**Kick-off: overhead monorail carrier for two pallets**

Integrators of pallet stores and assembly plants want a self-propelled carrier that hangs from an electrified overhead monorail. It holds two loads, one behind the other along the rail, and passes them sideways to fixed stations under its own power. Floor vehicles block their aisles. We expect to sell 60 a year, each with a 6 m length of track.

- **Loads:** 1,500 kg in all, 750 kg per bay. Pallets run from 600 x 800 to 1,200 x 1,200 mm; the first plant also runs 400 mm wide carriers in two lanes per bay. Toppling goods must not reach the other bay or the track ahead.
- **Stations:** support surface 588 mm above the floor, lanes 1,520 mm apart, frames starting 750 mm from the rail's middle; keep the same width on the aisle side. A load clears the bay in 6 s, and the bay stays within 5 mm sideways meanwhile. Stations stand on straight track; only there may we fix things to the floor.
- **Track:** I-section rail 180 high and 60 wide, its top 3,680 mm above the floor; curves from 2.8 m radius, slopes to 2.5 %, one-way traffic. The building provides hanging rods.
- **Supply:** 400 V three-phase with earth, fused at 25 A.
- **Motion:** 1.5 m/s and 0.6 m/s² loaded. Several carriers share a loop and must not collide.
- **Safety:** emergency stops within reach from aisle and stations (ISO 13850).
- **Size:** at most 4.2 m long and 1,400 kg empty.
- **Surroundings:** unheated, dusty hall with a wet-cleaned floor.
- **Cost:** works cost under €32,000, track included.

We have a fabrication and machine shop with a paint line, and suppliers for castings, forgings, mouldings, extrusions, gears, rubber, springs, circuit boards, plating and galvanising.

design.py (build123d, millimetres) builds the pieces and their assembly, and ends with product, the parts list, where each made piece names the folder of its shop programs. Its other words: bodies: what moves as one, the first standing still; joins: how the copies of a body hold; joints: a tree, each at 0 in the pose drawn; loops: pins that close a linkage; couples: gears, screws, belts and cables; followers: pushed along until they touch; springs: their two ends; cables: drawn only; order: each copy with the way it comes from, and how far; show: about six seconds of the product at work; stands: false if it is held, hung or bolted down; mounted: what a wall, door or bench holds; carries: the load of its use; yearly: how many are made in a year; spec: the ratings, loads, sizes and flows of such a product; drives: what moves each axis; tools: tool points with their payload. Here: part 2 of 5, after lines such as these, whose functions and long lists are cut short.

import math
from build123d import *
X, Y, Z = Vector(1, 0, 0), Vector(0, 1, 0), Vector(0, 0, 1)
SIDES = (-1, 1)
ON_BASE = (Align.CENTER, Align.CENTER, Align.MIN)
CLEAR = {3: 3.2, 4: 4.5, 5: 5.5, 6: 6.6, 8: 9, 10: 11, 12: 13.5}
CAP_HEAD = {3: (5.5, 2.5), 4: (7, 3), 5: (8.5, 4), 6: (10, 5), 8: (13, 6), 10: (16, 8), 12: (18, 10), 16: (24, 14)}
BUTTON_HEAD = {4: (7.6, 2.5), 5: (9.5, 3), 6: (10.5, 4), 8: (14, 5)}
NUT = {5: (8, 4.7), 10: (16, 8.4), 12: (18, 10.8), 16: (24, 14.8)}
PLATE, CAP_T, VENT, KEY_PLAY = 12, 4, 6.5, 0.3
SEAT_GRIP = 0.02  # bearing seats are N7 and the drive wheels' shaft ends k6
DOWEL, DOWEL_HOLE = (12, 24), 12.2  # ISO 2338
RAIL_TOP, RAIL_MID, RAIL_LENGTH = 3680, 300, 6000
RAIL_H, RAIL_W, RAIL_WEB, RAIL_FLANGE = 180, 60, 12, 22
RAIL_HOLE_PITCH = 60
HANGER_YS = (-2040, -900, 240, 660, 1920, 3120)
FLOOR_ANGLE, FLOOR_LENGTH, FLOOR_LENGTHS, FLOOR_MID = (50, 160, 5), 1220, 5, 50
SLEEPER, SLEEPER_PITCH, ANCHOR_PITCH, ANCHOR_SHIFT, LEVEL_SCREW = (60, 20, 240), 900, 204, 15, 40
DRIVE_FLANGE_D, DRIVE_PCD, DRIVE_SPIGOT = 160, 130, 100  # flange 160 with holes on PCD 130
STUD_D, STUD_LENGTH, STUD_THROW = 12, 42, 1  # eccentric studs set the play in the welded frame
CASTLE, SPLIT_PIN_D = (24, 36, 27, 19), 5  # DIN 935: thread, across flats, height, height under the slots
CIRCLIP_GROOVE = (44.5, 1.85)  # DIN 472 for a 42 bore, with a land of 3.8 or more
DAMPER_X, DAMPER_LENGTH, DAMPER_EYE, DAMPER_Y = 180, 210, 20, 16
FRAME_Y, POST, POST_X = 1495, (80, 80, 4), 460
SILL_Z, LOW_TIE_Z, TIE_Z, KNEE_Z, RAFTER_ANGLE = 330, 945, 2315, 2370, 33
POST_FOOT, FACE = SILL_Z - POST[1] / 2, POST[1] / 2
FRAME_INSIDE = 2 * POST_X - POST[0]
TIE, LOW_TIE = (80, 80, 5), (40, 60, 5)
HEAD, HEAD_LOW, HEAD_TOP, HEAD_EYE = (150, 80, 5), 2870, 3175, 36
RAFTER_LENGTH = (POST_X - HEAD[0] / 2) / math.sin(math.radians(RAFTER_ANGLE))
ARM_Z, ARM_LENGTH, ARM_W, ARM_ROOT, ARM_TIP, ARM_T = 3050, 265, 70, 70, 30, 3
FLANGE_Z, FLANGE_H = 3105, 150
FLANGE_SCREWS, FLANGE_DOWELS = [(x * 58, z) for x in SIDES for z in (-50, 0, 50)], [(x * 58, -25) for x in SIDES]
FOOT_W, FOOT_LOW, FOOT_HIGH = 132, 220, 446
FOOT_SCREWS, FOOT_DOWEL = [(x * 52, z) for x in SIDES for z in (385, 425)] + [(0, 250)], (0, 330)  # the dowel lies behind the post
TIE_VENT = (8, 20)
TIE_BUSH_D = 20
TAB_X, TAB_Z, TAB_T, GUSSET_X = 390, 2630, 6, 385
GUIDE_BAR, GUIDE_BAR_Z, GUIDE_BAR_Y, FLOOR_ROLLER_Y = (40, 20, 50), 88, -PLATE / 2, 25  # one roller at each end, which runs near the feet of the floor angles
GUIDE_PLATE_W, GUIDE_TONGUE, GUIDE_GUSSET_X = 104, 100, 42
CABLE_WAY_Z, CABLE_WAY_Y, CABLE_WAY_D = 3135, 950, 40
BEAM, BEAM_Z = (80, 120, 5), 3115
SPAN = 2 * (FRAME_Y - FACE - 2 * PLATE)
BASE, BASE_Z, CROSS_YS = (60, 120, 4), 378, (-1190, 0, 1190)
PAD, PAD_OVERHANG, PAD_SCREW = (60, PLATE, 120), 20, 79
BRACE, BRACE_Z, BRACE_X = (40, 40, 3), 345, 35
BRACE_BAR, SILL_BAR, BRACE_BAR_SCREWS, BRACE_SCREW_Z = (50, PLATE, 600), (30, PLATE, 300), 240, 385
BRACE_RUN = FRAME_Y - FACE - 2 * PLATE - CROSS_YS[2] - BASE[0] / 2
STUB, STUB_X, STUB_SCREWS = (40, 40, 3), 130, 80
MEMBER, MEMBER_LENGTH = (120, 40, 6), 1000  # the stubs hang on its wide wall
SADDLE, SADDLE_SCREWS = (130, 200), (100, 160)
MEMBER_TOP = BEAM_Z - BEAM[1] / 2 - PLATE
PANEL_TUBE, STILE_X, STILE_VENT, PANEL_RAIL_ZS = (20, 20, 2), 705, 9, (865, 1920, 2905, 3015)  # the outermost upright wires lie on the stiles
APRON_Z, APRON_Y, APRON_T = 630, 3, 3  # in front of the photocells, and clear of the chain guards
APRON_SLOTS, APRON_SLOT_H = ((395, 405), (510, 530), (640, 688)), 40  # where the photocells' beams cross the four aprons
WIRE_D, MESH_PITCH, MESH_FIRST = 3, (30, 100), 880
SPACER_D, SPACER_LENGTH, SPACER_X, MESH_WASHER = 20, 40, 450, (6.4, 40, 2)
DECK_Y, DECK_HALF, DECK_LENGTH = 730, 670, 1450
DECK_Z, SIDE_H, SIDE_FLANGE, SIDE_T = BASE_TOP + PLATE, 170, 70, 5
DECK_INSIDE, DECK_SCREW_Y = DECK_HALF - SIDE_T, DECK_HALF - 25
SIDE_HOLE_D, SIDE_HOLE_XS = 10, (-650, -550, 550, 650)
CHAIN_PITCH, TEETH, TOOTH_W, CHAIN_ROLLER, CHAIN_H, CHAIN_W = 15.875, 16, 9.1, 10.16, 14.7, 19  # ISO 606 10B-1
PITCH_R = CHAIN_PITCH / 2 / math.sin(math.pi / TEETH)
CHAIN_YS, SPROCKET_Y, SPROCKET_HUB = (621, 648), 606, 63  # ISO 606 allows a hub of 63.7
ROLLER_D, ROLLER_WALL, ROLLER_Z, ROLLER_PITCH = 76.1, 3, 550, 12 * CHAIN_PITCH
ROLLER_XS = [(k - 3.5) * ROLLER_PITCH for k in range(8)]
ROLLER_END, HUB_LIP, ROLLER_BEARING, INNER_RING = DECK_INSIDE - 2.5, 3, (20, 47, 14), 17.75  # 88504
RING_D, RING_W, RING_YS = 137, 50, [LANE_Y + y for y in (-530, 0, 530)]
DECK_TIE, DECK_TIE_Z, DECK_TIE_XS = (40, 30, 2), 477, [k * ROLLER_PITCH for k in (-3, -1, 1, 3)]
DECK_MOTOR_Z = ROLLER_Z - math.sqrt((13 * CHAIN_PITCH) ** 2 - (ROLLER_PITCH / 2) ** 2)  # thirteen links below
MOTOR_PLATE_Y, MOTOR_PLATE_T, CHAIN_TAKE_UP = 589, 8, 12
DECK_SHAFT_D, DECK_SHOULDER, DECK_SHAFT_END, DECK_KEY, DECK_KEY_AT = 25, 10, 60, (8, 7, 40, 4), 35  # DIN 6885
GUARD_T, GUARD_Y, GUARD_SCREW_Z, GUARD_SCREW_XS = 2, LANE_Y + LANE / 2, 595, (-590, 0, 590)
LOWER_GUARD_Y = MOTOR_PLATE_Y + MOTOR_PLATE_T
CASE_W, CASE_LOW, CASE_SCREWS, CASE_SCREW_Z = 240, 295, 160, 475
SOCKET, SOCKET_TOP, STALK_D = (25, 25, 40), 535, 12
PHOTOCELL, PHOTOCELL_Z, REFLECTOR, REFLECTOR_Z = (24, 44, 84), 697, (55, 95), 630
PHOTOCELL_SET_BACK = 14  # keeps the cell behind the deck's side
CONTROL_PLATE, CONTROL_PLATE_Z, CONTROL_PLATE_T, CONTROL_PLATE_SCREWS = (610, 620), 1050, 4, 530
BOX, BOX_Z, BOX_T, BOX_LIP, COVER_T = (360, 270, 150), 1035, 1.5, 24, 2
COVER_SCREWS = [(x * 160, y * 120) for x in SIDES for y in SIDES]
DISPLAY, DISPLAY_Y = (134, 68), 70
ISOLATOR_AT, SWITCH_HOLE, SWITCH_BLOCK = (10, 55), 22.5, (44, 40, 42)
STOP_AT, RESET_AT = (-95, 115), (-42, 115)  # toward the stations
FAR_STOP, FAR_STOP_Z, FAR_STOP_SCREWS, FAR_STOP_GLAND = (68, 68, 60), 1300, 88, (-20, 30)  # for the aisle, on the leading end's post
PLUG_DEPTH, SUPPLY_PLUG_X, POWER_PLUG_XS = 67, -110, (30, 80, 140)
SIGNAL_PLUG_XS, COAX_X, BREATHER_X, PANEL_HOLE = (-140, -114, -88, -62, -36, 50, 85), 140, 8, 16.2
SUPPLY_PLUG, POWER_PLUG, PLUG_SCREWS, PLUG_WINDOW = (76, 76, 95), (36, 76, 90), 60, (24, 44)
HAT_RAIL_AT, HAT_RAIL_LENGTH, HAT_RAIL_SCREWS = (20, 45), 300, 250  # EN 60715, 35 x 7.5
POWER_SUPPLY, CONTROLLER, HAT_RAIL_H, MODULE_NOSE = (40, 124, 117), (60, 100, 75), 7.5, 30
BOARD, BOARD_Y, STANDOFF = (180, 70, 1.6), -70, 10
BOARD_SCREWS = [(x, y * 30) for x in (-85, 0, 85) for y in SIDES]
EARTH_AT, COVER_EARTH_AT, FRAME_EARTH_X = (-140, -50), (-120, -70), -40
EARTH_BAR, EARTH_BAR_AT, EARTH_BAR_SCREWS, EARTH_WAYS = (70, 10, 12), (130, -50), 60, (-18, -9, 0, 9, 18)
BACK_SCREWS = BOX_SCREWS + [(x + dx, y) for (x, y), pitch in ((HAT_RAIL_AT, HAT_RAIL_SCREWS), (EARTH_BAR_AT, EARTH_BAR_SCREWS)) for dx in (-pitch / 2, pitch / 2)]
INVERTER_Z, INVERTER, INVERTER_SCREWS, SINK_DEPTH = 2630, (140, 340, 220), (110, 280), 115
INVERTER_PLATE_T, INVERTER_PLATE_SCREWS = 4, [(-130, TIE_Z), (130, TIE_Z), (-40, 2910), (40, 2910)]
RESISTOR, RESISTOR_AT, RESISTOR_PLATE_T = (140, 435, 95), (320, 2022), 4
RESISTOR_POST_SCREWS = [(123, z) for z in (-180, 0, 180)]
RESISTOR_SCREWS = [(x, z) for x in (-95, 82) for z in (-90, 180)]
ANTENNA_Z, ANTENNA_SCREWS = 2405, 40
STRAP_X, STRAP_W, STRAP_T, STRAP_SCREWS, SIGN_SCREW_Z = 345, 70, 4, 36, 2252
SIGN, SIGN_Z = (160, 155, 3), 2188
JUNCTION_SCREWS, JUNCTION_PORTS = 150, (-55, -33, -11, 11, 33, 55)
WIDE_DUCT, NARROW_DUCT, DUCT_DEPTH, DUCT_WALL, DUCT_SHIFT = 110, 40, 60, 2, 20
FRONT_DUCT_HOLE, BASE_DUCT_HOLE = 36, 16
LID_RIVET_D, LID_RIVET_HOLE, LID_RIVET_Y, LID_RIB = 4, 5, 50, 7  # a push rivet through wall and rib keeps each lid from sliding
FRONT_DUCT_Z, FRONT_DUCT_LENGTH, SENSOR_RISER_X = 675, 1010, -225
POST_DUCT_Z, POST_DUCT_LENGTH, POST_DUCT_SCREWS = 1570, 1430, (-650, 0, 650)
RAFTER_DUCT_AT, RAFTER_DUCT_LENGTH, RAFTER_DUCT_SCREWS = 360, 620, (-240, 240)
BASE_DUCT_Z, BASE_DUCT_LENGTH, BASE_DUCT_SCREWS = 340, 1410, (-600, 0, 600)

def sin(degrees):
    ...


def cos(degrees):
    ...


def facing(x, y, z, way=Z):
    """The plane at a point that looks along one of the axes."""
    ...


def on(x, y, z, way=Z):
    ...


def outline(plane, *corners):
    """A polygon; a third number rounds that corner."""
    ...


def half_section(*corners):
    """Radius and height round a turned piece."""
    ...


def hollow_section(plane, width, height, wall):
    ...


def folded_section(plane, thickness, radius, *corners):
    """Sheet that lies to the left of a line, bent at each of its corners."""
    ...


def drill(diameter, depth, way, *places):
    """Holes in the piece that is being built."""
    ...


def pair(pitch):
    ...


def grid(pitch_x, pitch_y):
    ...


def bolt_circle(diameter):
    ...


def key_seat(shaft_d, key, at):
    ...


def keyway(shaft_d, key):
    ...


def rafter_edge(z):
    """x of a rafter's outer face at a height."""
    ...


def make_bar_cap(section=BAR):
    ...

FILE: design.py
# ---------------------------------------------------------------- end frame


def make_post():
    with BuildPart() as post:
        extrude(hollow_section(Plane.XY, *POST), KNEE_Z - POST_FOOT + POST[0])
        split(bisect_by=Plane((0, 0, KNEE_Z - POST_FOOT), z_dir=(-sin(RAFTER_ANGLE / 2), 0, cos(RAFTER_ANGLE / 2))), keep=Keep.BOTTOM)
        drill(4, POST[2], Y, *[(DUCT_SHIFT, -FACE, POST_DUCT_Z + z - POST_FOOT) for z in POST_DUCT_SCREWS])
        drill(4, POST[2], Y, *[(RESISTOR_AT[0] + x - POST_X, -FACE, RESISTOR_AT[1] + z - POST_FOOT) for x, z in RESISTOR_POST_SCREWS])
        drill(4, POST[2], Y, *[(DUCT_SHIFT, -FACE, FAR_STOP_Z + z - POST_FOOT) for z in pair(FAR_STOP_SCREWS)])
        drill(4, POST[1], Y, (0, -FACE, FRONT_DUCT_Z - POST_FOOT))
        drill(4, POST[2], -X, (POST[0] / 2, DUCT_SHIFT, DECK_Z - POST_FOOT))
    return post.part


def make_rafter():
    with BuildPart() as rafter:
        extrude(hollow_section(Plane.XY.offset(-POST[0]), *POST), RAFTER_LENGTH + 2 * POST[0])
        split(bisect_by=Plane((0, 0, 0), z_dir=(sin(RAFTER_ANGLE / 2), 0, cos(RAFTER_ANGLE / 2))), keep=Keep.TOP)
        split(bisect_by=Plane((0, 0, RAFTER_LENGTH), z_dir=(-cos(RAFTER_ANGLE), 0, sin(RAFTER_ANGLE))), keep=Keep.BOTTOM)
        drill(4, POST[2], Y, *[(DUCT_SHIFT, -FACE, RAFTER_DUCT_AT + z) for z in RAFTER_DUCT_SCREWS])
    return rafter.part


def make_sill():
    with BuildPart() as sill:
        extrude(hollow_section(Plane.YZ, *POST), FRAME_INSIDE / 2, both=True)
        drill(VENT, POST[2], Z, (0, 0, -FACE))  # vent
    return sill.part


def make_tie():
    with BuildPart() as tie:
        extrude(hollow_section(Plane.YZ, *TIE), FRAME_INSIDE / 2, both=True)
        drill(5, TIE[2], -Y, *[(x, FACE, 0) for x, _ in INVERTER_PLATE_SCREWS[:2]])
        drill(5, TIE[2], Y, *[(s * STRAP_X + x, -FACE, 0) for s in SIDES for x in pair(STRAP_SCREWS)])
        drill(TIE_VENT[0], TIE[2], Y, (0, -FACE, TIE_VENT[1]))
    return tie.part


def make_low_tie():
    with BuildPart() as tie:
        extrude(hollow_section(Plane.YZ, *LOW_TIE), FRAME_INSIDE / 2, both=True)
        drill(5, LOW_TIE[2], -Z, (FRAME_EARTH_X, 0, LOW_TIE[1] / 2))
        drill(TIE_BUSH_D, LOW_TIE[0], Y, *[(x, -LOW_TIE[0] / 2, 0) for x in pair(CONTROL_PLATE_SCREWS)])
        drill(5, LOW_TIE[2], Y, *[(x, -LOW_TIE[0] / 2, 0) for x in pair(JUNCTION_SCREWS)])
    return tie.part


def make_tie_bush():
    """Welded through the low tie, it takes a bolt of the control plate and keeps the tube from being crushed."""
    with BuildPart() as bush:
        Cylinder(TIE_BUSH_D / 2, LOW_TIE[0], align=ON_BASE)
        drill(10, LOW_TIE[0], Z, (0, 0, 0))
    return bush.part


def make_tie_gusset():
    with BuildPart() as gusset:
        with BuildSketch():
            RectangleRounded(130, 110, 8)
        extrude(amount=TAB_T)
    return gusset.part


def make_head():
    width, _, wall = HEAD
    with BuildPart() as head:
        extrude(hollow_section(Plane.XY, *HEAD), HEAD_TOP - HEAD_LOW)
        drill(HEAD_EYE, wall, Y, (0, -FACE, BEAM_Z - HEAD_LOW))
        drill(CABLE_WAY_D + 4, wall, -Y, (0, FACE, CABLE_WAY_Z - HEAD_LOW))
        drill(CABLE_WAY_D, wall, -X, (width / 2, 0, CABLE_WAY_Z - HEAD_LOW))
        drill(12, wall, -Y, *[(x, FACE, FLANGE_Z + z - HEAD_LOW) for x, z in FLANGE_SCREWS + FLANGE_DOWELS])
        drill(5, wall, -Y, *[(x, FACE, z - HEAD_LOW) for x, z in INVERTER_PLATE_SCREWS[2:]])
    return head.part


def make_head_cap():
    return make_bar_cap(HEAD)


def make_head_flange(hole=10, dowel=DOWEL_HOLE):
    with BuildPart() as flange:
        with BuildSketch(Plane.XZ):
            RectangleRounded(HEAD[0], FLANGE_H, 8)
            with Locations(*FLANGE_SCREWS):
                Circle(hole / 2, mode=Mode.SUBTRACT)
            with Locations(*FLANGE_DOWELS):
                Circle(dowel / 2, mode=Mode.SUBTRACT)
            with Locations((0, CABLE_WAY_Z - FLANGE_Z)):
                Circle(CABLE_WAY_D / 2 + 2, mode=Mode.SUBTRACT)
        extrude(amount=-PLATE)
    return flange.part


def make_beam_flange():
    return make_head_flange(CLEAR[10], DOWEL[0])


def make_head_arm():
    with BuildPart() as arm:
        extrude(folded_section(Plane.YZ, ARM_T, ARM_T, (-ARM_W / 2, ARM_ROOT), (-ARM_W / 2, 0), (ARM_W / 2, 0), (ARM_W / 2, ARM_ROOT)), ARM_LENGTH, dir=X)
        extrude(outline(Plane.XZ, (0, 0), (ARM_LENGTH, 0), (ARM_LENGTH, ARM_TIP, 8), (0, ARM_ROOT)), ARM_W, both=True, mode=Mode.INTERSECT)
    return arm.part


def make_post_foot(hole=CLEAR[10], dowel=DOWEL_HOLE):
    with BuildPart() as foot:
        with BuildSketch(Plane.XZ):
            RectangleRounded(FOOT_W, FOOT_HIGH - FOOT_LOW, 15, align=(Align.CENTER, Align.MIN))
            with Locations(*[(x, z - FOOT_LOW) for x, z in FOOT_SCREWS]):
                Circle(hole / 2, mode=Mode.SUBTRACT)
            with Locations((FOOT_DOWEL[0], FOOT_DOWEL[1] - FOOT_LOW)):
                Circle(dowel / 2, mode=Mode.SUBTRACT)
        extrude(amount=-PLATE)
    return foot.part


def make_base_flange():
    return make_post_foot(10, DOWEL[0])


def make_mesh_tab():
    top, side = TAB_Z + 30, TAB_X + 25
    low = top - (side - rafter_edge(top)) * cos(RAFTER_ANGLE) / sin(RAFTER_ANGLE)
    with BuildPart() as tab:
        extrude(outline(Plane.XZ, (side - TAB_X, low - TAB_Z), (side - TAB_X, top - TAB_Z, 8), (rafter_edge(top) - TAB_X, top - TAB_Z)), TAB_T / 2, both=True)
    return tab.part


def make_spacer():
    with BuildPart() as spacer:
        Cylinder(SPACER_D / 2, SPACER_LENGTH, align=ON_BASE)
        drill(6, 18, -Z, (0, 0, SPACER_LENGTH))
    return spacer.part


def make_guide_plate():
    """Its tongue reaches down into the floor guide, and is so narrow that the roller meets an entry wing first."""
    side, tongue, height = GUIDE_PLATE_W / 2, GUIDE_BAR[0] / 2, POST_FOOT - GUIDE_BAR_Z - GUIDE_BAR[1]
    half = [(tongue, 0), (tongue, GUIDE_TONGUE, 15), (side, GUIDE_TONGUE, 15), (side, height)]
    with BuildPart() as plate:
        extrude(outline(Plane.XZ, *half, *[(-x, *rest) for x, *rest in half[::-1]]), PLATE / 2, both=True)
        drill(20, PLATE, Y, (26, -PLATE / 2, GUIDE_TONGUE + 25))
    return plate.part


def make_guide_gusset():
    height, start, low = POST_FOOT - GUIDE_BAR_Z - GUIDE_BAR[1], PLATE / 2, GUIDE_TONGUE + 15
    with BuildPart() as gusset:
        extrude(outline(Plane.YZ, (start, low), (start + 8, low), (FACE - 8, height - 10), (FACE - 8, height), (start, height)), PLATE / 2, both=True)
    return gusset.part


def make_guide_bar():
    width, thickness, length = GUIDE_BAR
    with BuildPart() as bar:
        with Locations((0, GUIDE_BAR_Y + length / 2)):
            Box(width, length, thickness, align=ON_BASE)
        drill(STUD_D, thickness, Z, (0, FLOOR_ROLLER_Y - STUD_THROW, 0))
    return bar.part


# ---------------------------------------------------------------- top beam, base, middle frame and panels


def make_top_beam():
    with BuildPart() as beam:
        extrude(hollow_section(Plane.XZ, *BEAM), SPAN / 2, both=True)
        drill(CABLE_WAY_D, BEAM[2], -X, *[(BEAM[0] / 2, s * CABLE_WAY_Y, CABLE_WAY_Z - BEAM_Z) for s in SIDES])
    return beam.part


def make_base_tube():
    with BuildPart() as tube:
        extrude(hollow_section(Plane.XZ, *BASE), SPAN / 2, both=True)
        drill(4, BASE[2], X, *[(-BASE[0] / 2, middle + y, BASE_DUCT_Z - BASE_Z) for middle in pair(BASE_DUCT_LENGTH) for y in BASE_DUCT_SCREWS])
    return tube.part


def make_cross_tube():
    with BuildPart() as tube:
        extrude(hollow_section(Plane.YZ, *BASE), POST_X - BASE[0] / 2, both=True)
        drill(12, BASE[2], -Z, *[(s * STUB_X + x, 0, BASE[1] / 2) for s in SIDES for x in pair(STUB_SCREWS)])  # vents, and room for the stub screws
    return tube.part


def make_base_brace():
    length = BRACE_RUN / cos(45)
    with BuildPart() as brace:
        extrude(hollow_section(Plane.XY.offset(-BRACE[0]), *BRACE), length + 2 * BRACE[0])
        split(bisect_by=Plane((0, 0, 0), z_dir=(-1, 0, 1)), keep=Keep.TOP)
        split(bisect_by=Plane((0, 0, length), z_dir=(-1, 0, 1)), keep=Keep.BOTTOM)
        drill(VENT, BRACE[2], X, (-BRACE[0] / 2, 0, length / 2))  # vent
    return brace.part


def make_brace_bar(flat=BRACE_BAR, hole=8):
    """Its ears stand above the sill, where a driver reaches their screws from outside."""
    width, thickness, length = flat
    top, ear = width / 2, BRACE_SCREW_Z - BRACE_Z
    ears = [corner for x in pair(BRACE_BAR_SCREWS)[::-1] for corner in ((x + 16, top, 5), (x + 16, ear + 16, 12), (x - 16, ear + 16, 12), (x - 16, top, 5))]
    with BuildPart() as bar:
        extrude(outline(Plane.XZ, (-length / 2, -top), (length / 2, -top), (length / 2, top), *ears, (-length / 2, top)), thickness, dir=Y)
        drill(hole, thickness, Y, *[(x, 0, ear) for x in pair(BRACE_BAR_SCREWS)])
    return bar.part


def make_sill_bar():
    return make_brace_bar(SILL_BAR, CLEAR[8])


def make_pad():
    width, thickness, length = PAD
    with BuildPart() as pad:
        with Locations((length / 2 - PAD_OVERHANG, 0)):
            Box(length, width, thickness, align=ON_BASE)
        drill(10, thickness, Z, (PAD_SCREW, 0, 0))
    return pad.part


def make_stub_pad(hole=10):
    width, thickness, length = PAD
    with BuildPart() as pad:
        Box(length, width, thickness, align=ON_BASE)
        drill(hole, thickness, Z, *[(x, 0, 0) for x in pair(STUB_SCREWS)])
    return pad.part


def make_stub_foot():
    return make_stub_pad(CLEAR[10])


def make_stub():
    with BuildPart() as stub:
        extrude(hollow_section(Plane.XY, *STUB), PANEL_RAIL_ZS[0] - MEMBER[1] / 2 - DECK_Z - PLATE)
        drill(VENT, STUB[2], -X, (STUB[0] / 2, 0, 40))  # vent
    return stub.part


def make_cross_member():
    with BuildPart() as member:
        extrude(hollow_section(Plane.YZ, *MEMBER), MEMBER_LENGTH / 2, both=True)
    return member.part


def make_middle_post():
    with BuildPart() as post:
        extrude(hollow_section(Plane.XY, *POST), MEMBER_TOP - 1.5 * MEMBER[1] - PANEL_RAIL_ZS[0])
        drill(VENT, POST[2], -X, (POST[0] / 2, 0, 40))  # vent
    return post.part


def make_saddle_plate():
    with BuildPart() as plate:
        with BuildSketch():
            RectangleRounded(*SADDLE, 8)
            with GridLocations(*SADDLE_SCREWS, 2, 2):
                Circle(CLEAR[10] / 2, mode=Mode.SUBTRACT)
        extrude(amount=PLATE)
    return plate.part


def make_panel_stile():
    size = PANEL_TUBE[1]
    with BuildPart() as stile:
        extrude(hollow_section(Plane.XY.offset(-size / 2), *PANEL_TUBE), PANEL_RAIL_ZS[-1] - PANEL_RAIL_ZS[0] + size)
        drill(STILE_VENT, size, X, *[(-size / 2, 0, z - PANEL_RAIL_ZS[0]) for z in PANEL_RAIL_ZS[1:-1]])
    return stile.part


def make_panel_rail():
    size, _, wall = PANEL_TUBE
    with BuildPart() as rail:
        extrude(hollow_section(Plane.YZ, *PANEL_TUBE), STILE_X - size / 2, both=True)
        drill(CLEAR[6], wall, Y, *[(s * SPACER_X, -size / 2, 0) for s in SIDES])
        drill(11, wall, -Y, *[(s * SPACER_X, size / 2, 0) for s in SIDES])  # the screw's head sinks out of the load's way
    return rail.part


def make_mesh():
    """Upright wires on the panel's frame, and level wires behind them."""
    across, up = MESH_PITCH
    height, layer = PANEL_RAIL_ZS[-1] - PANEL_RAIL_ZS[0], -(PANEL_TUBE[1] + WIRE_D) / 2
    with BuildPart() as upright:
        with Locations((0, layer, 0)), GridLocations(across, 0, 2 * STILE_X // across + 1, 1):
            Cylinder(WIRE_D / 2, height, align=ON_BASE)
    with BuildPart() as level:
        with Locations(*[facing(0, layer - WIRE_D, z - PANEL_RAIL_ZS[0], X) for z in range(MESH_FIRST, PANEL_RAIL_ZS[-1], up)]):
            Cylinder(WIRE_D / 2, 2 * STILE_X + 10)
    return Part([*upright.solids(), *level.solids()])


def make_panel_apron():
    """Shuts the gap between a panel and the deck; the photocells look through its slots."""
    with BuildPart() as apron:
        with BuildSketch(Plane.XZ):
            Rectangle(2 * STILE_X + PANEL_TUBE[0], PANEL_RAIL_ZS[0] - PANEL_TUBE[1] / 2 - APRON_Z, align=(Align.CENTER, Align.MIN))
            for start, end in APRON_SLOTS:
                with Locations(*[(s * (start + end) / 2, PHOTOCELL_Z + 16 - APRON_Z) for s in SIDES]):
                    SlotCenterToCenter(end - start, APRON_SLOT_H, mode=Mode.SUBTRACT)
        extrude(amount=-APRON_T)
    return apron.part


# ---------------------------------------------------------------- deck


def make_deck_side():
    """The outer face is y = 0, the underside z = 0."""
    end = DECK_LENGTH / 2
    with BuildPart() as side:
        extrude(folded_section(Plane.YZ, SIDE_T, 6, (-SIDE_FLANGE, 0), (0, 0), (0, SIDE_H)), end, both=True)
        fillet(side.edges().filter_by(Axis.Y).group_by(Axis.Z)[-1], 15)
        with BuildSketch(facing(0, -SIDE_FLANGE, 0)):  # way for the motor chain
            RectangleRounded(CASE_W - 10, SIDE_FLANGE, 8)
        extrude(amount=SIDE_T, mode=Mode.SUBTRACT)
        drill(CLEAR[12], SIDE_T, -Y, *[(x, 0, ROLLER_Z - DECK_Z) for x in ROLLER_XS])
        drill(SIDE_HOLE_D, SIDE_T, -Y, *[(x, 0, CASE_SCREW_Z - DECK_Z) for x in SIDE_HOLE_XS])
        drill(CLEAR[10], SIDE_T, Z, *[(s * (POST_X - PAD_SCREW), DECK_SCREW_Y - DECK_HALF, 0) for s in SIDES])
        drill(5, SIDE_T, -Y, *[(x, 0, GUARD_SCREW_Z - DECK_Z) for x in GUARD_SCREW_XS], *[(x, 0, CASE_SCREW_Z - DECK_Z) for x in pair(CASE_SCREWS)])
    return side.part


def make_deck_tie():
    with BuildPart() as tie:
        extrude(hollow_section(Plane.XZ, *DECK_TIE), DECK_INSIDE, both=True)
        drill(VENT, DECK_TIE[2], Z, (0, 0, -DECK_TIE[1] / 2))  # vent
    return tie.part


def make_motor_plate():
    side = ROLLER_PITCH - DECK_TIE[0] / 2
    low, top = (DECK_TIE_Z - DECK_MOTOR_Z + z for z in pair(DECK_TIE[1]))
    with BuildPart() as plate:
        with BuildSketch(Plane.XZ):
            add(outline(Plane.XY, (-CASE_W / 2 - 8, -80, 10), (CASE_W / 2 + 8, -80, 10), (side, low), (side, top), (-side, top), (-side, low)))
            SlotCenterToCenter(CHAIN_TAKE_UP, 50, rotation=90, mode=Mode.SUBTRACT)
            with Locations(*bolt_circle(DRIVE_PCD)):
                SlotCenterToCenter(CHAIN_TAKE_UP, CLEAR[8], rotation=90, mode=Mode.SUBTRACT)
        extrude(amount=MOTOR_PLATE_T, dir=Y)
    return plate.part


def make_chain_guard():
    """Reaches over the top edge of the deck's side, with a notch over each roller."""
    inner, top = GUARD_Y - DECK_HALF, DECK_Z + SIDE_H
    with BuildPart() as guard:
        extrude(folded_section(Plane.YZ, GUARD_T, GUARD_T, (GUARD_T, -40), (GUARD_T, 2 * GUARD_T), (inner, 2 * GUARD_T), (inner, ROLLER_Z - top)), DECK_LENGTH / 2, both=True)
        drill(ROLLER_D + 8, GUARD_T, Y, *[(x, inner, ROLLER_Z - top) for x in ROLLER_XS])
        drill(CLEAR[5], GUARD_T, Y, *[(x, 0, GUARD_SCREW_Z - top) for x in GUARD_SCREW_XS])
    return guard.part


def make_lower_guard():
    """Threaded on the ties and tacked to their tops, it shuts the chains in below the rollers."""
    with BuildPart() as guard:
        Box(DECK_LENGTH, GUARD_T, ROLLER_Z - DECK_Z - 2, align=(Align.CENTER, Align.MIN, Align.MIN))
        drill(ROLLER_D + 8, GUARD_T, Y, *[(x, 0, ROLLER_Z - DECK_Z) for x in ROLLER_XS])
        with BuildSketch(*[facing(x, 0, DECK_TIE_Z - 0.5 - DECK_Z, Y) for x in DECK_TIE_XS]):
            RectangleRounded(DECK_TIE[0] + 1.5, DECK_TIE[1] + 1, 3)
        extrude(amount=GUARD_T, mode=Mode.SUBTRACT)
    return guard.part


def make_guard_end():
    inner, lower, step, height = GUARD_Y + GUARD_T + 1 - DECK_INSIDE, LOWER_GUARD_Y + GUARD_T + 1 - DECK_INSIDE, ROLLER_Z - DECK_Z - SIDE_T - 2, SIDE_H - SIDE_T
    with BuildPart() as end:
        extrude(outline(Plane.YZ, (lower, 0, 3), (0, 0, 7), (0, height, 3), (inner, height, 3), (inner, step), (lower, step, 3)), GUARD_T / 2, both=True)
    return end.part


def make_chain_case():
    side, height = CASE_W / 2, DECK_Z - CASE_LOW - 1
    with BuildPart() as case:
        extrude(folded_section(Plane.XZ, GUARD_T, GUARD_T, (-side, height), (-side, 0), (side, 0), (side, height)), DECK_HALF - LOWER_GUARD_Y - 0.5, dir=Y)
    return case.part


def make_case_cover():
    with BuildPart() as cover:
        with BuildSketch(Plane.XZ):
            RectangleRounded(CASE_W, CASE_SCREW_Z + 15 - CASE_LOW, 4, align=(Align.CENTER, Align.MIN))
        extrude(amount=GUARD_T, dir=Y)
        drill(CLEAR[5], GUARD_T, Y, *[(x, 0, CASE_SCREW_Z - CASE_LOW) for x in pair(CASE_SCREWS)])
    return cover.part


def make_roller_tube():
    with BuildPart() as tube:
        with BuildSketch(Plane.XY.offset(HUB_LIP - ROLLER_END)):
            Circle(ROLLER_D / 2)
            Circle(ROLLER_D / 2 - ROLLER_WALL, mode=Mode.SUBTRACT)
        extrude(amount=SPROCKET_Y + ROLLER_END - HUB_LIP)
    return tube.part


def make_roller_hub():
    _, outside, width = ROLLER_BEARING
    seat, spigot = (outside - SEAT_GRIP) / 2, ROLLER_D / 2 - ROLLER_WALL - 0.2
    with BuildPart() as hub:
        revolve(half_section((seat, 0.5), (seat + 0.5, 0), (37, 0), (37, HUB_LIP), (spigot, HUB_LIP), (spigot, width + 3), (spigot - 1, width + 4), (20, width + 4), (20, width), (seat, width)), Axis.Z)
    return hub.part


def make_roller_shaft():
    with BuildPart() as shaft:
        Cylinder(ROLLER_BEARING[0] / 2, 2 * DECK_INSIDE)
        for s in SIDES:
            drill(12, 26, Z * -s, (0, 0, s * DECK_INSIDE))
    return shaft.part


def make_guide_ring():
    bore, rim, side = ROLLER_D / 2 + 0.3, RING_D / 2, RING_W / 2
    with BuildPart() as ring:
        revolve(half_section((bore, 1 - side), (bore + 1, -side), (bore + 4, -side), (rim, -7), (rim, 7), (bore + 4, side), (bore + 1, side), (bore, side - 1)), Axis.Z)
        drill(8, rim, Y, (0, 0, 0))  # set screw
    return ring.part


def sprocket_teeth(plane):
    with BuildSketch(plane) as sketch:
        Circle(PITCH_R + 3.5)
        with PolarLocations(PITCH_R, TEETH):
            Circle(CHAIN_ROLLER / 2 + 0.1, mode=Mode.SUBTRACT)
            Polygon((-2, -4.7), (5, -7.7), (5, 7.7), (-2, 4.7), align=None, mode=Mode.SUBTRACT)
    return sketch.sketch


def make_roller_sprocket():
    _, outside, width = ROLLER_BEARING
    length, hub, spigot = ROLLER_END - SPROCKET_Y, SPROCKET_HUB / 2, ROLLER_D / 2 - ROLLER_WALL - 0.2
    with BuildPart() as sprocket:
        for y in CHAIN_YS:
            extrude(sprocket_teeth(Plane.XY.offset(y - SPROCKET_Y)), TOOTH_W / 2, both=True)
        revolve(half_section((0, -10), (spigot - 1, -10), (spigot, -9), (spigot, 0), (37, 0), (37, 4), (hub, 4), (hub, length), (0, length)), Axis.Z)
        drill(40, length + 10, -Z, (0, 0, length))
        drill(outside - SEAT_GRIP, width, -Z, (0, 0, length))
    return sprocket.part


def make_motor_sprocket():
    row = CHAIN_YS[0] - MOTOR_PLATE_Y
    with BuildPart() as sprocket:
        extrude(sprocket_teeth(Plane.XY.offset(row)), TOOTH_W / 2, both=True)
        with Locations((0, 0, DECK_SHOULDER)):
            Cylinder(SPROCKET_HUB / 2, DECK_SHAFT_END + 1 - DECK_SHOULDER, align=ON_BASE)
        drill(DECK_SHAFT_D, 2 * row, Z, (0, 0, 0))
        extrude(keyway(DECK_SHAFT_D, DECK_KEY), 2 * row, dir=Z, mode=Mode.SUBTRACT)
    return sprocket.part


def chain_line(centres, radius):
    """The face inside a line that runs anticlockwise round the sprockets."""
    points = [Vector(*centre) for centre in centres]
    outs = [(b - a).normalized().cross(Z) * radius for a, b in zip(points, points[1:] + points[:1])]
    with BuildSketch() as sketch:
        with BuildLine():
            for k, point in enumerate(points):
                run = Line(points[k - 1] + outs[k - 1], point + outs[k - 1])
                TangentArc(run @ 1, point + outs[k], tangent=run % 1)
        make_face()
    return sketch.sketch


def make_chain(*centres):
    line = chain_line(centres, PITCH_R).wire()
    links = round(line.length / CHAIN_PITCH)
    pins = [line @ (k / links) for k in range(links)]
    with BuildPart() as chain:
        with BuildSketch():
            add(chain_line(centres, PITCH_R + CHAIN_H / 2))
            add(chain_line(centres, PITCH_R - CHAIN_H / 2), mode=Mode.SUBTRACT)
        extrude(amount=CHAIN_W / 2, both=True)
        Box(DECK_LENGTH, DECK_LENGTH, TOOTH_W + 0.55, mode=Mode.SUBTRACT)
        with Locations(*[pin for pin in pins if all((pin - Vector(*centre)).length > PITCH_R + CHAIN_ROLLER for centre in centres)]):
            Cylinder(CHAIN_ROLLER / 2, CHAIN_W)
    return chain.part


def make_stalk_socket():
    width, depth, height = SOCKET
    with BuildPart() as socket:
        with Locations((0, 0, -height)):
            Box(width, depth, height, align=ON_BASE)
        drill(STALK_D + 0.2, height, -Z, (0, 0, 0))
        drill(6, depth / 2, Y, (0, 0, -height / 2))
    return socket.part


def make_stalk(top):
    with BuildPart() as stalk:
        with Locations((0, 0, -SOCKET[2] - 10)):
            Cylinder(STALK_D / 2, top - SOCKET_TOP + SOCKET[2] + 10, align=ON_BASE)
        with Locations((0, 0, top - SOCKET_TOP)):
            Cylinder(3, 12, align=ON_BASE)
    return stalk.part


def make_photocell():
    with BuildPart() as cell:
        with Locations((0, PHOTOCELL_SET_BACK)):
            Box(*PHOTOCELL, align=ON_BASE)
        fillet(cell.edges().filter_by(Axis.X), 4)
        drill(16, 1.5, Y, (0, PHOTOCELL_SET_BACK - PHOTOCELL[1] / 2, 16))
        drill(6, 14, Z, (0, 0, 0))
    return cell.part


def make_reflector():
    width, height = REFLECTOR
    with BuildPart() as reflector:
        with BuildSketch(facing(0, 0, height / 2, Y)):
            SlotOverall(height, width, rotation=90)
        extrude(amount=7, both=True)
        Box(16, 14, 16, align=ON_BASE)
        drill(6, 14, Z, (0, 0, 0))
    return reflector.part


# ---------------------------------------------------------------- control box; x across, y up, z out of the plate


def make_control_plate():
    width, height = CONTROL_PLATE
    t, shift = CONTROL_PLATE_T, CONTROL_PLATE_Z - BOX_Z
    with BuildPart() as plate:
        extrude(folded_section(facing(0, shift, 0, -Y), t, t, (-width / 2, 25), (-width / 2, -t), (width / 2, -t), (width / 2, 25)), height / 2, both=True)
        drill(CLEAR[5], t, -Z, (*EARTH_AT, 0))
        drill(CLEAR[10], t, -Z, *[(x, LOW_TIE_Z - BOX_Z, 0) for x in pair(CONTROL_PLATE_SCREWS)])
        drill(4, t, -Z, *[(x, y, 0) for x, y in BACK_SCREWS])
    return plate.part


def make_box_chassis():
    top, front = BOX[1] / 2, BOX[2] - COVER_T
    with BuildPart() as chassis:
        extrude(folded_section(Plane.YZ, BOX_T, BOX_T, (BOX_LIP - top, front), (-top, front), (-top, 0), (top, 0), (top, front), (top - BOX_LIP, front)), BOX[0] / 2 - BOX_T, both=True)
        drill(CLEAR[5], BOX_T, Z, (*EARTH_AT, 0))
        drill(CLEAR[4], BOX_T, Z, *[(x, y, 0) for x, y in BACK_SCREWS])
        drill(4.2, BOX_T, Z, *[(x, BOARD_Y + y, 0) for x, y in BOARD_SCREWS])
        drill(5.4, BOX_T, -Z, *[(x, y, front) for x, y in COVER_SCREWS])
        drill(PANEL_HOLE, BOX_T, -Y, *[(x, top, PLUG_DEPTH) for x in (*SIGNAL_PLUG_XS, COAX_X, BREATHER_X)])
        with BuildSketch(*[facing(x, -top, PLUG_DEPTH, Y) for x in (SUPPLY_PLUG_X, *POWER_PLUG_XS)]):
            RectangleRounded(*PLUG_WINDOW, 2)
            with GridLocations(0, PLUG_SCREWS, 1, 2):
                Circle(CLEAR[4] / 2)
        extrude(amount=BOX_T, mode=Mode.SUBTRACT)
    return chassis.part


def make_isolator_side(switches=(ISOLATOR_AT,)):
    with BuildPart() as side:
        with BuildSketch(Plane.YZ):
            RectangleRounded(BOX[1], BOX[2] - COVER_T, 2 * BOX_T, align=(Align.CENTER, Align.MIN))
        extrude(amount=BOX_T)
        drill(SWITCH_HOLE, BOX_T, X, *[(0, *switch) for switch in switches])
    return side.part


def make_button_side():
    return make_isolator_side((STOP_AT, RESET_AT))


def make_box_cover():
    with BuildPart() as cover:
        with BuildSketch():
            RectangleRounded(*BOX[:2], 3)
            with Locations((0, DISPLAY_Y)):
                RectangleRounded(DISPLAY[0] - 10, DISPLAY[1] - 10, 2, mode=Mode.SUBTRACT)
        extrude(amount=-COVER_T)
        drill(CLEAR[4], COVER_T, -Z, *[(x, y, 0) for x, y in COVER_SCREWS])
        drill(5, COVER_T, -Z, (*COVER_EARTH_AT, 0))
    return cover.part


def make_interface_board():
    with BuildPart() as board:
        Box(*BOARD, align=ON_BASE)
        drill(CLEAR[3], BOARD[2], Z, *[(x, y, 0) for x, y in BOARD_SCREWS])
    return board.part


def make_earth_lug():
    with BuildPart() as lug:
        with BuildSketch(facing(6, 0, 0)):
            SlotCenterToCenter(12, 10)
        extrude(amount=1)
        with Locations(facing(10, 0, 3.4, X)):
            Cylinder(3, 10, align=ON_BASE)
        drill(5.3, 1, Z, (0, 0, 0))
    return lug.part


def make_earth_bar():
    with BuildPart() as bar:  # its clamping screws are left out
        Box(*EARTH_BAR, align=ON_BASE)
        drill(CLEAR[4], EARTH_BAR[2], Z, *[(x, 0, 0) for x in pair(EARTH_BAR_SCREWS)])
        drill(4, 8, -Z, *[(x, 0, EARTH_BAR[2]) for x in EARTH_WAYS])
    return bar.part


def make_hat_rail():
    with BuildPart() as rail:
        extrude(folded_section(Plane.YZ, 1, 0.5, (-17.5, 6.5), (-13.5, 6.5), (-13.5, 0), (13.5, 0), (13.5, 6.5), (17.5, 6.5)), HAT_RAIL_LENGTH / 2, both=True)
        drill(CLEAR[4], 1, Z, *[(x, 0, 0) for x in pair(HAT_RAIL_SCREWS)])
    return rail.part

def make_module(width, height, depth):
    """A device that clips on the top-hat rail, with a step for its terminals at each end."""
    end, front = height / 2, HAT_RAIL_H + depth
    step = front - MODULE_NOSE
    half = [(17.5, HAT_RAIL_H), (17.5, 6.5), (16.8, 6.5), (16.8, 6), (18, 4), (end, 4), (end, step), (end - 20, step), (end - 20, front)]
    with BuildPart() as module:
        extrude(outline(Plane.YZ, *half, *[(-y, z) for y, z in half[::-1]]), width / 2, both=True)
        with Locations((0, 0, step)), GridLocations(7, height - 18, int(width // 7), 2):
            Cylinder(2, 8, mode=Mode.SUBTRACT)
    return module.part


def make_display():
    width, height = DISPLAY
    with BuildPart() as display:
        with BuildSketch():
            RectangleRounded(width, height, 4)
        extrude(amount=3)
        with BuildSketch():
            RectangleRounded(width - 10.6, height - 10.6, 2)
        extrude(amount=-22)
        with Locations((0, 0, -COVER_T - 2)):  # spring clips
            Box(width - 8.4, 16, 4)
        with Locations((0, 0, 3)):
            Box(width - 24, height - 24, 1, mode=Mode.SUBTRACT)
    return display.part


def make_isolator_knob():
    with BuildPart() as knob:
        Box(90, 64, 8, align=ON_BASE)
        fillet(knob.edges().filter_by(Axis.Z), 6)
        Cylinder(24, 16, align=ON_BASE)
        Box(56, 12, 32, align=ON_BASE)
        Cylinder(11, 28)
    return knob.part


def make_stop_button():
    with BuildPart() as button:
        revolve(half_section((0, -14), (11, -14), (11, 0), (15, 0), (15, 14), (20, 16), (20, 28, 8), (0, 28)), Axis.Z)
    return button.part


def make_reset_button():
    with BuildPart() as button:
        revolve(half_section((0, -14), (11, -14), (11, 0), (14.5, 0), (14.5, 9), (11, 9), (11, 12, 1), (0, 12)), Axis.Z)
    return button.part


def make_stop_box():
    """The enclosure of the far stop button, with a gland underneath."""
    width, _, depth = FAR_STOP
    with BuildPart() as box:
        Box(*FAR_STOP, align=ON_BASE)
        fillet(box.edges().filter_by(Axis.Z), 6)
        Box(24, FAR_STOP_SCREWS + 16, 4, align=ON_BASE)
        with Locations(facing(FAR_STOP_GLAND[0], -width / 2, FAR_STOP_GLAND[1], -Y)):
            Cylinder(8, 16, align=ON_BASE)
        drill(22, 14, -Z, (0, 0, depth))
        drill(CLEAR[4], 4, Z, *[(0, y, 0) for y in pair(FAR_STOP_SCREWS)])
    return box.part


def make_switch_block():
    with BuildPart() as block:
        with Locations(facing(0, 0, -BOX_T, -Z)):
            Box(*SWITCH_BLOCK, align=ON_BASE)
        drill(22, 14, -Z, (0, 0, -BOX_T))
    return block.part


def make_signal_socket():
    with BuildPart() as socket:  # IEC 61076-2-101 M12, for an M16 panel hole
        with BuildSketch():
            RegularPolygon(9.5, 6, major_radius=False, rotation=30)
        extrude(amount=4)
        revolve(half_section((0, -10), (8, -10), (8, 2), (6, 2), (6, 14), (0, 14)), Axis.Z)
    return socket.part


def make_socket_nut():
    with BuildPart() as nut:
        with BuildSketch():
            RegularPolygon(9.5, 6, major_radius=False, rotation=30)
            Circle(8, mode=Mode.SUBTRACT)
        extrude(amount=4)
    return nut.part


def make_signal_plug():
    with BuildPart() as plug:
        revolve(half_section((6, 4), (8, 4), (8, 18), (7, 18), (7, 38), (4, 48), (0, 48), (0, 15), (6, 15)), Axis.Z)
    return plug.part


def make_coax_socket():
    with BuildPart() as socket:  # IEC 61169-16 type N, 50 ohm
        extrude(hexagon(0, 21), 4)
        revolve(half_section((0, -10), (8, -10), (8, 15), (0, 15)), Axis.Z)
    return socket.part


def make_coax_plug():
    with BuildPart() as plug:
        revolve(half_section((8, 5), (10.5, 5), (10.5, 24), (8, 24), (8, 36), (4, 48), (0, 48), (0, 16), (8, 16)), Axis.Z)
    return plug.part


def make_breather():
    with BuildPart() as breather:
        revolve(half_section((0, -10), (8, -10), (8, 0), (12, 0), (12, 8), (20, 8), (20, 30, 6), (0, 30)), Axis.Z)
    return breather.part


def make_power_socket(width, length, height):
    with BuildPart() as socket:
        Box(width, length, 25, align=ON_BASE)
        Box(PLUG_WINDOW[0] - 1, PLUG_WINDOW[1] - 1, 20)
        fillet(socket.edges().filter_by(Axis.Z), 3)
        with Locations((0, 0, 25)):
            Box(width - 10, length - 10, 16, mode=Mode.SUBTRACT)
        drill(4, 12, Z, *[(0, y, 0) for y in pair(PLUG_SCREWS)])
    return socket.part


def make_power_plug(width, length, height):
    with BuildPart() as plug:
        with Locations((0, 0, 25)):
            Box(width, length, height - 45, align=ON_BASE)
            chamfer(plug.edges().group_by(Axis.Z)[-1], 6)
            Box(width - 10, length - 10, 15)
            Cylinder(11, height - 25, align=ON_BASE)
    return plug.part


# ---------------------------------------------------------------- inverter, resistor, sign and trunking


def make_inverter_plate():
    half = [(160, TIE_Z - 25 - INVERTER_Z, 8), (160, 0, 20), (60, 190, 20), (60, 305, 8)]
    with BuildPart() as plate:
        extrude(outline(Plane.XY, *half, *[(-x, *rest) for x, *rest in half[::-1]]), INVERTER_PLATE_T, dir=-Z)
        drill(CLEAR[5], INVERTER_PLATE_T, -Z, *[(x, z - INVERTER_Z, 0) for x, z in INVERTER_PLATE_SCREWS])
        drill(CLEAR[6], INVERTER_PLATE_T, -Z, *[(x, y, 0) for x, y in grid(*INVERTER_SCREWS)])
    return plate.part


def make_inverter_base():
    width, height, _ = INVERTER
    with BuildPart() as base:
        Box(width, height, SINK_DEPTH, align=ON_BASE)
        fillet(base.edges().filter_by(Axis.Z), 8)
        with Locations((0, 0, 20)), GridLocations(14, 0, 9, 1):  # cooling channels
            Box(9, height, 50, align=ON_BASE, mode=Mode.SUBTRACT)
        with Locations((-width / 2 - 25, -70, 75)):  # bus box and its glands
            Box(50, 150, 70)
            with Locations(facing(0, -75, -16, -Y), facing(0, -75, 16, -Y)):
                Cylinder(11, 26, align=ON_BASE)
        drill(6, 14, Z, *[(x, y, 0) for x, y in grid(*INVERTER_SCREWS)])
    return base.part


def make_inverter_cover():
    width, height, depth = INVERTER
    with BuildPart() as cover:
        with Locations((0, height / 2 - 92, SINK_DEPTH)):
            Box(width, 184, depth - SINK_DEPTH, align=ON_BASE)
        fillet(cover.edges().filter_by(Axis.Z), 12)
        chamfer(cover.edges().group_by(Axis.Z)[-1], 5)
        with Locations((0, 60, depth)):  # status window
            Box(90, 70, 4, mode=Mode.SUBTRACT)
        with Locations((35, 10, depth)):  # lamp
            Cylinder(8, 3, align=ON_BASE)
    return cover.part


def make_inverter_terminals():
    width, height, depth = INVERTER
    with BuildPart() as unit:
        with Locations((0, 76 - height / 2, SINK_DEPTH)):
            Box(width - 6, 152, depth - SINK_DEPTH - 6, align=ON_BASE)
        fillet(unit.edges().filter_by(Axis.Z), 12)
        chamfer(unit.edges().group_by(Axis.Z)[-1], 5)
        with Locations(facing(width / 2 - 3, -100, 145, X)), GridLocations(40, 0, 3, 1):  # feed and motor plugs
            Cylinder(13, 28, align=ON_BASE)
        with Locations(facing(3 - width / 2, -94, 180, -X)), GridLocations(26, 0, 5, 1):  # capped service sockets
            Cylinder(7, 10, align=ON_BASE)
    return unit.part


def make_bus_plug():
    with BuildPart() as plug:
        with Locations(facing(-INVERTER[0] / 2 - 27, 5, 85, Y)):
            Box(44, 46, 85, align=ON_BASE)
        fillet(plug.edges().filter_by(Axis.Y), 10)
    return plug.part


def make_resistor_plate():
    top, neck = RESISTOR[1] / 2, ANTENNA_Z + 30 - RESISTOR_AT[1]
    (left, low), (_, high), right = *RESISTOR_SCREWS[:2], RESISTOR_POST_SCREWS[0][0]
    ears = [corner for z in (high, low) for corner in ((-70, z + 32), (left - 25, z + 32, 4), (left - 25, z - 32, 4), (-70, z - 32))]
    with BuildPart() as plate:
        extrude(outline(Plane.XY, (-70, -top, 4), (right + 12, -top, 4), (right + 12, top, 4), (56, top + 20), (56, neck, 6), (-42, neck, 6), (-42, top + 80), (-70, top + 20), *ears), RESISTOR_PLATE_T, dir=Z)
        drill(CLEAR[4], RESISTOR_PLATE_T, Z, *[(x, y, 0) for x, y in RESISTOR_POST_SCREWS])
        drill(CLEAR[5], RESISTOR_PLATE_T, Z, *[(STRAP_X + x - RESISTOR_AT[0], TIE_Z - RESISTOR_AT[1], 0) for x in pair(STRAP_SCREWS)])
        drill(CLEAR[5], RESISTOR_PLATE_T, Z, *[(x, ANTENNA_Z - RESISTOR_AT[1], 0) for x in pair(ANTENNA_SCREWS)])
        drill(4, RESISTOR_PLATE_T, Z, *[(x, y, 0) for x, y in RESISTOR_SCREWS])
    return plate.part


def make_resistor():
    width, height, depth = RESISTOR
    with BuildPart() as cage:
        Box(width, height, depth, align=ON_BASE)
        with Locations((0, 0, depth / 2)):
            Box(width - 3, height - 3, depth - 3, mode=Mode.SUBTRACT)
            with GridLocations(0, 22, 1, 16):  # louvres
                Box(width, 8, depth - 35, mode=Mode.SUBTRACT)
                Box(width - 50, 8, depth, align=ON_BASE, mode=Mode.SUBTRACT)
            with GridLocations(60, 0, 2, 1):  # wire-wound tubes
                Cylinder(18, height - 1, rotation=(90, 0, 0))
        with Locations(*[(x / 2, y, 0) for x, y in RESISTOR_SCREWS]):
            Box(104, 40, 1.5, align=ON_BASE)
        with Locations(*[(x, y, 0) for x, y in RESISTOR_SCREWS[:2]]):
            Box(36, 40, 1.5, align=ON_BASE)
        drill(CLEAR[4], 1.5, Z, *[(x, y, 0) for x, y in RESISTOR_SCREWS])
    return cage.part


def make_antenna():
    with BuildPart() as antenna:
        Box(70, 60, 50, align=ON_BASE)
        fillet(antenna.edges() - antenna.edges().group_by(Axis.Z)[0], 14)
        drill(5, 12, Z, *[(x, 0, 0) for x in pair(ANTENNA_SCREWS)])
    return antenna.part


def make_strap():
    """Hangs over the tie; carries the number plate at one end, the distance sensor at the other."""
    side, top = FACE + STRAP_T, POST[1] / 2 + STRAP_T
    with BuildPart() as strap:
        extrude(folded_section(Plane.YZ, STRAP_T, STRAP_T, (side + 1, -FACE), (side + 1, top), (-side, top), (-side, SIGN_SCREW_Z - TIE_Z - 14)), STRAP_W / 2, both=True)
        drill(CLEAR[5], STRAP_T, Y, *[(x, -side, 0) for x in pair(STRAP_SCREWS)])
        drill(CLEAR[5], STRAP_T, Y, *[(x, -side, SIGN_SCREW_Z - TIE_Z) for x in pair(STRAP_SCREWS)])
    return strap.part


def make_number_plate():
    with BuildPart() as sign:
        with BuildSketch():
            RectangleRounded(*SIGN[:2], 6)
        extrude(amount=SIGN[2])
        drill(CLEAR[5], SIGN[2], Z, *[(x, SIGN_SCREW_Z - SIGN_Z, 0) for x in pair(STRAP_SCREWS)])
    return sign.part


def make_distance_sensor():
    with BuildPart() as sensor:
        with Locations((0, -30)):
            Box(60, 84, 55, align=ON_BASE)
        fillet(sensor.edges().filter_by(Axis.Z), 6)
        drill(24, 2, -Z, (0, -12, 55), (0, -48, 55))
        drill(5, 12, Z, *[(x, 0, 0) for x in pair(STRAP_SCREWS)])
    return sensor.part


def make_junction_box():
    with BuildPart() as box:
        Box(JUNCTION_SCREWS + 16, 40, 6, align=ON_BASE)
        Box(JUNCTION_SCREWS - 16, 40, 28, align=ON_BASE)
        with Locations(*[facing(x, -20, 16, -Y) for x in JUNCTION_PORTS]):
            Cylinder(7, 30, align=ON_BASE)
        drill(CLEAR[5], 6, Z, *[(x, 0, 0) for x in pair(JUNCTION_SCREWS)])
    return box.part


def duct_outline(width):
    side, top = width / 2, DUCT_DEPTH - DUCT_WALL
    half = [(side, 0), (side, top), (side - 5, top), (side - 5, top - DUCT_WALL), (side - DUCT_WALL, top - DUCT_WALL), (side - DUCT_WALL, DUCT_WALL)]
    return half + [(-x, y) for x, y in half[::-1]]


def lid_outline(width):
    """Two barbed ribs spring the trunking's walls apart and catch under its lips."""
    side, top = width / 2, DUCT_DEPTH - DUCT_WALL
    rib, back, catch, tip = side - 5.05, side - LID_RIB, top - DUCT_WALL, LID_RIVET_Y - 4
    half = [(back, top), (back, tip), (rib - 0.6, tip), (rib, tip + 2), (rib, catch - 4), (rib + 0.8, catch - 1), (rib + 0.8, catch), (rib, catch), (rib, top), (side, top), (side, DUCT_DEPTH)]
    return half + [(-x, y) for x, y in half[::-1]]


def drill_for_rivet(width, diameter=LID_RIVET_HOLE):
    drill(diameter, LID_RIB + 1, X, (-width / 2, LID_RIVET_Y, 0))


def make_front_duct():
    with BuildPart() as duct:
        extrude(outline(Plane.XY, *duct_outline(WIDE_DUCT)), FRONT_DUCT_LENGTH / 2, both=True)
        drill(CLEAR[4], DUCT_WALL, Y, *[(0, 0, s * POST_X) for s in SIDES])
        drill(FRONT_DUCT_HOLE, DUCT_WALL, -X, *[(WIDE_DUCT / 2, DUCT_DEPTH / 2, z) for z in (SENSOR_RISER_X, SUPPLY_PLUG_X, *POWER_PLUG_XS, POST_X + DUCT_SHIFT)])
        drill_for_rivet(WIDE_DUCT)
    return duct.part


def make_base_duct():
    with BuildPart() as duct:
        extrude(outline(Plane.XY, *duct_outline(WIDE_DUCT)), BASE_DUCT_LENGTH / 2, both=True)
        drill(CLEAR[4], DUCT_WALL, Y, *[(0, 0, z) for z in BASE_DUCT_SCREWS])
        drill(BASE_DUCT_HOLE, DUCT_WALL, -X, (WIDE_DUCT / 2, DUCT_DEPTH / 2, 0))
        drill_for_rivet(WIDE_DUCT)
    return duct.part


def make_post_duct(length=POST_DUCT_LENGTH, screws=POST_DUCT_SCREWS):
    with BuildPart() as duct:
        extrude(outline(Plane.XY, *duct_outline(NARROW_DUCT)), length / 2, both=True)
        drill(CLEAR[4], DUCT_WALL, Y, *[(0, 0, z) for z in screws])
        drill_for_rivet(NARROW_DUCT)
    return duct.part


def make_rafter_duct():
    return make_post_duct(RAFTER_DUCT_LENGTH, RAFTER_DUCT_SCREWS)


def make_front_lid(width=WIDE_DUCT, length=FRONT_DUCT_LENGTH):
    with BuildPart() as lid:
        extrude(outline(Plane.XY, *lid_outline(width)), length / 2, both=True)
        drill_for_rivet(width, LID_RIVET_D)
    return lid.part


def make_base_lid():
    return make_front_lid(WIDE_DUCT, BASE_DUCT_LENGTH)


def make_post_lid():
    return make_front_lid(NARROW_DUCT, POST_DUCT_LENGTH)


def make_rafter_lid():
    return make_front_lid(NARROW_DUCT, RAFTER_DUCT_LENGTH)


def make_push_rivet():
    shank = LID_RIVET_D / 2 - 0.05
    with BuildPart() as rivet:
        revolve(half_section((0, -LID_RIB - 4), (shank - 0.6, -LID_RIB - 4), (shank + 0.4, -LID_RIB - 0.5), (shank + 0.4, -LID_RIB), (shank, -LID_RIB), (shank, 0), (4, 0), (4, 1), (2.5, 2), (0, 2)), Axis.Z)
        Box(1.4, 2 * LID_RIVET_D, LID_RIB + 4, align=(Align.CENTER, Align.CENTER, Align.MAX), mode=Mode.SUBTRACT)
    return rivet.part


def make_grommet(hole=CABLE_WAY_D, wall=BEAM[2]):
    r = hole / 2
    with BuildPart() as grommet:
        revolve(half_section((r - 2, -wall - 2), (r, -wall - 2), (r + 0.7, -wall), (r, -wall), (r, 0), (r + 4, 0), (r + 4, 4), (r - 2, 4)), Axis.Z)
    return grommet.part


def make_cable_clip():
    with BuildPart() as clip:
        with Locations((0, 10)):
            Box(16, 40, 3, align=ON_BASE)
        with Locations(facing(0, 30, 21, X)):
            Cylinder(20, 16)
            Cylinder(18, 16, mode=Mode.SUBTRACT)
        drill(CLEAR[4], 3, Z, (0, 0, 0))
    return clip.part


def make_cable_clamp():
    with BuildPart() as clamp:
        extrude(outline(Plane.YZ, (-10, 0), (35, 0), (35, 26, 6), (12, 26, 6), (12, 3), (-10, 3)), 8, both=True)
        drill(12, 16, X, (-8, 23.5, 14.5))
        drill(CLEAR[4], 3, Z, (0, 0, 0))
    return clamp.part


# ---------------------------------------------------------------- standard parts


def hexagon(height, across_flats):
    with BuildSketch(Plane.XY.offset(height)) as sketch:
        RegularPolygon(across_flats / 2, 6, major_radius=False)
    return sketch.sketch


def make_cap_screw(d, length):
    head, key = CAP_HEAD[d]
    with BuildPart() as screw:
        revolve(half_section((0, -length), (d / 2, -length), (d / 2, 0), (head / 2, 0), (head / 2, d), (0, d)), Axis.Z)
        extrude(hexagon(d, key), -0.55 * d, mode=Mode.SUBTRACT)
    return screw.part


def make_button_screw(d, length):
    head, key = BUTTON_HEAD[d]
    with BuildPart() as screw:
        revolve(half_section((0, -length), (d / 2, -length), (d / 2, 0), (head / 2, 0), (head / 2, 0.15 * d), (0.42 * d, 0.55 * d), (0, 0.55 * d)), Axis.Z)
        extrude(hexagon(0.55 * d, key), -0.35 * d, mode=Mode.SUBTRACT)
    return screw.part


def make_hex_screw(d, length):
    with BuildPart() as screw:
        extrude(hexagon(0, NUT[d][0]), 0.63 * d)
        Cylinder(d / 2, length, align=(Align.CENTER, Align.CENTER, Align.MAX))
    return screw.part


def make_set_screw(d, length):
    with BuildPart() as screw:
        revolve(half_section((0, -length), (0.35 * d, -length), (d / 2, 0.15 * d - length), (d / 2, 0), (0, 0)), Axis.Z)
        extrude(hexagon(0, d / 2), -0.4 * d, mode=Mode.SUBTRACT)
    return screw.part


def make_shoulder_screw():
    with BuildPart() as screw:  # ISO 7379, 12 x 20 with M10
        revolve(half_section((0, -16), (5, -16), (5, 0), (6, 0), (6, DAMPER_EYE), (9, DAMPER_EYE), (9, DAMPER_EYE + 9), (0, DAMPER_EYE + 9)), Axis.Z)
        extrude(hexagon(DAMPER_EYE + 9, 6), -5, mode=Mode.SUBTRACT)
    return screw.part


def make_rod(d, length):
    with BuildPart() as rod:
        Cylinder(d / 2, length, align=(Align.CENTER, Align.CENTER, Align.MAX))
    return rod.part


def make_nut(d):
    flats, height = NUT[d]
    with BuildPart() as nut:
        extrude(hexagon(0, flats), height)
        drill(d, height, Z, (0, 0, 0))
    return nut.part


def make_lock_nut(d):
    flats, height = NUT[d]
    with BuildPart() as nut:
        extrude(hexagon(0, flats), height)
        Cylinder(0.45 * flats, height + 0.3 * d, align=ON_BASE)
        drill(d, 2 * height, Z, (0, 0, 0))
    return nut.part


def make_castle_nut():
    d, flats, height, body = CASTLE
    with BuildPart() as nut:
        extrude(hexagon(0, flats), body)
        Cylinder(flats / 2 - 1, height, align=ON_BASE)
        with Locations((0, 0, body)), PolarLocations(0, 3, 30, 180):
            Box(2 * flats, SPLIT_PIN_D + 0.5, height, align=ON_BASE, mode=Mode.SUBTRACT)
        drill(d, height, Z, (0, 0, 0))
    return nut.part


def make_split_pin():
    """Along y, with its ends spread round the nut."""
    crown, wire = CASTLE[1] / 2 - 1, SPLIT_PIN_D / 2 - 0.2
    with BuildPart() as pin:
        Cylinder(wire, 2 * (crown + wire), rotation=(90, 0, 0))
        with Locations((0, -crown - 5, 0)):
            Cylinder(4.6, 2 * wire)
            Cylinder(wire, 2 * wire, mode=Mode.SUBTRACT)
        with Locations((0, crown + wire / 2 + 0.1, 0)):
            Box(20, wire, 2 * wire)
    return pin.part


def make_grease_nipple():
    with BuildPart() as nipple:  # DIN 71412 A, M6
        extrude(hexagon(0, 7), 3)
        revolve(half_section((0, -5.5), (3, -5.5), (3, 3), (2.2, 4), (2.2, 6), (3.25, 7.5, 1), (2, 10), (0, 10)), Axis.Z)
    return nipple.part


def make_dowel():
    d, length = DOWEL
    with BuildPart() as dowel:
        Cylinder(d / 2, length, align=ON_BASE)
        chamfer(dowel.edges().filter_by(GeomType.CIRCLE), d / 10)
    return dowel.part


def make_clinch_nut():
    with BuildPart() as nut:
        revolve(half_section((2, -0.9), (2.7, -0.9), (2.7, 0), (3.95, 0), (3.95, 2), (2, 2)), Axis.Z)
    return nut.part


def make_clinch_stud():
    with BuildPart() as stud:
        Cylinder(2.5, 12, align=ON_BASE)
    return stud.part


def make_ring(bore, outside, height, edge=0):
    """A washer, standoff, sleeve or bearing ring."""
    with BuildPart() as ring:
        Cylinder(outside / 2, height, align=ON_BASE)
        drill(bore, height, Z, (0, 0, 0))
        if edge:
            chamfer(ring.edges().filter_by(GeomType.CIRCLE), edge)
    return ring.part


def make_circlip():
    outside, groove = CIRCLIP_GROOVE
    with BuildPart() as clip:
        with BuildSketch():
            Circle(outside / 2)
            Circle(outside / 2 - 4, mode=Mode.SUBTRACT)
            Rectangle(8, outside, align=(Align.CENTER, Align.MIN), mode=Mode.SUBTRACT)
            with PolarLocations(outside / 2 - 2.5, 2, 70, 80):
                Circle(1, mode=Mode.SUBTRACT)
        extrude(amount=groove - 0.1)
    return clip.part


def make_key(shaft_d, key, at):
    with BuildPart() as feather:
        extrude(key_seat(shaft_d, key, at), key[1])
    return feather.part


# ---------------------------------------------------------------- places

TURNS = (Rot(0, 0, 0), Rot(0, 0, 180))  # the far half is the near half, turned about the middle post
TRACK = Pos(0, RAIL_MID, RAIL_TOP)
HANGERS = [Pos(0, y, RAIL_TOP) for y in HANGER_YS]
RAIL_SEATS = [hanger * on(RAIL_WEB / 2, y, -RAIL_H / 2, X) for hanger in HANGERS for y in pair(RAIL_HOLE_PITCH)]
SLEEPER_YS = [FLOOR_MID + k * SLEEPER_PITCH for k in range(-3, 4)]
FLOOR_YS = [FLOOR_MID + (k - (FLOOR_LENGTHS - 1) / 2) * FLOOR_LENGTH for k in range(FLOOR_LENGTHS)]
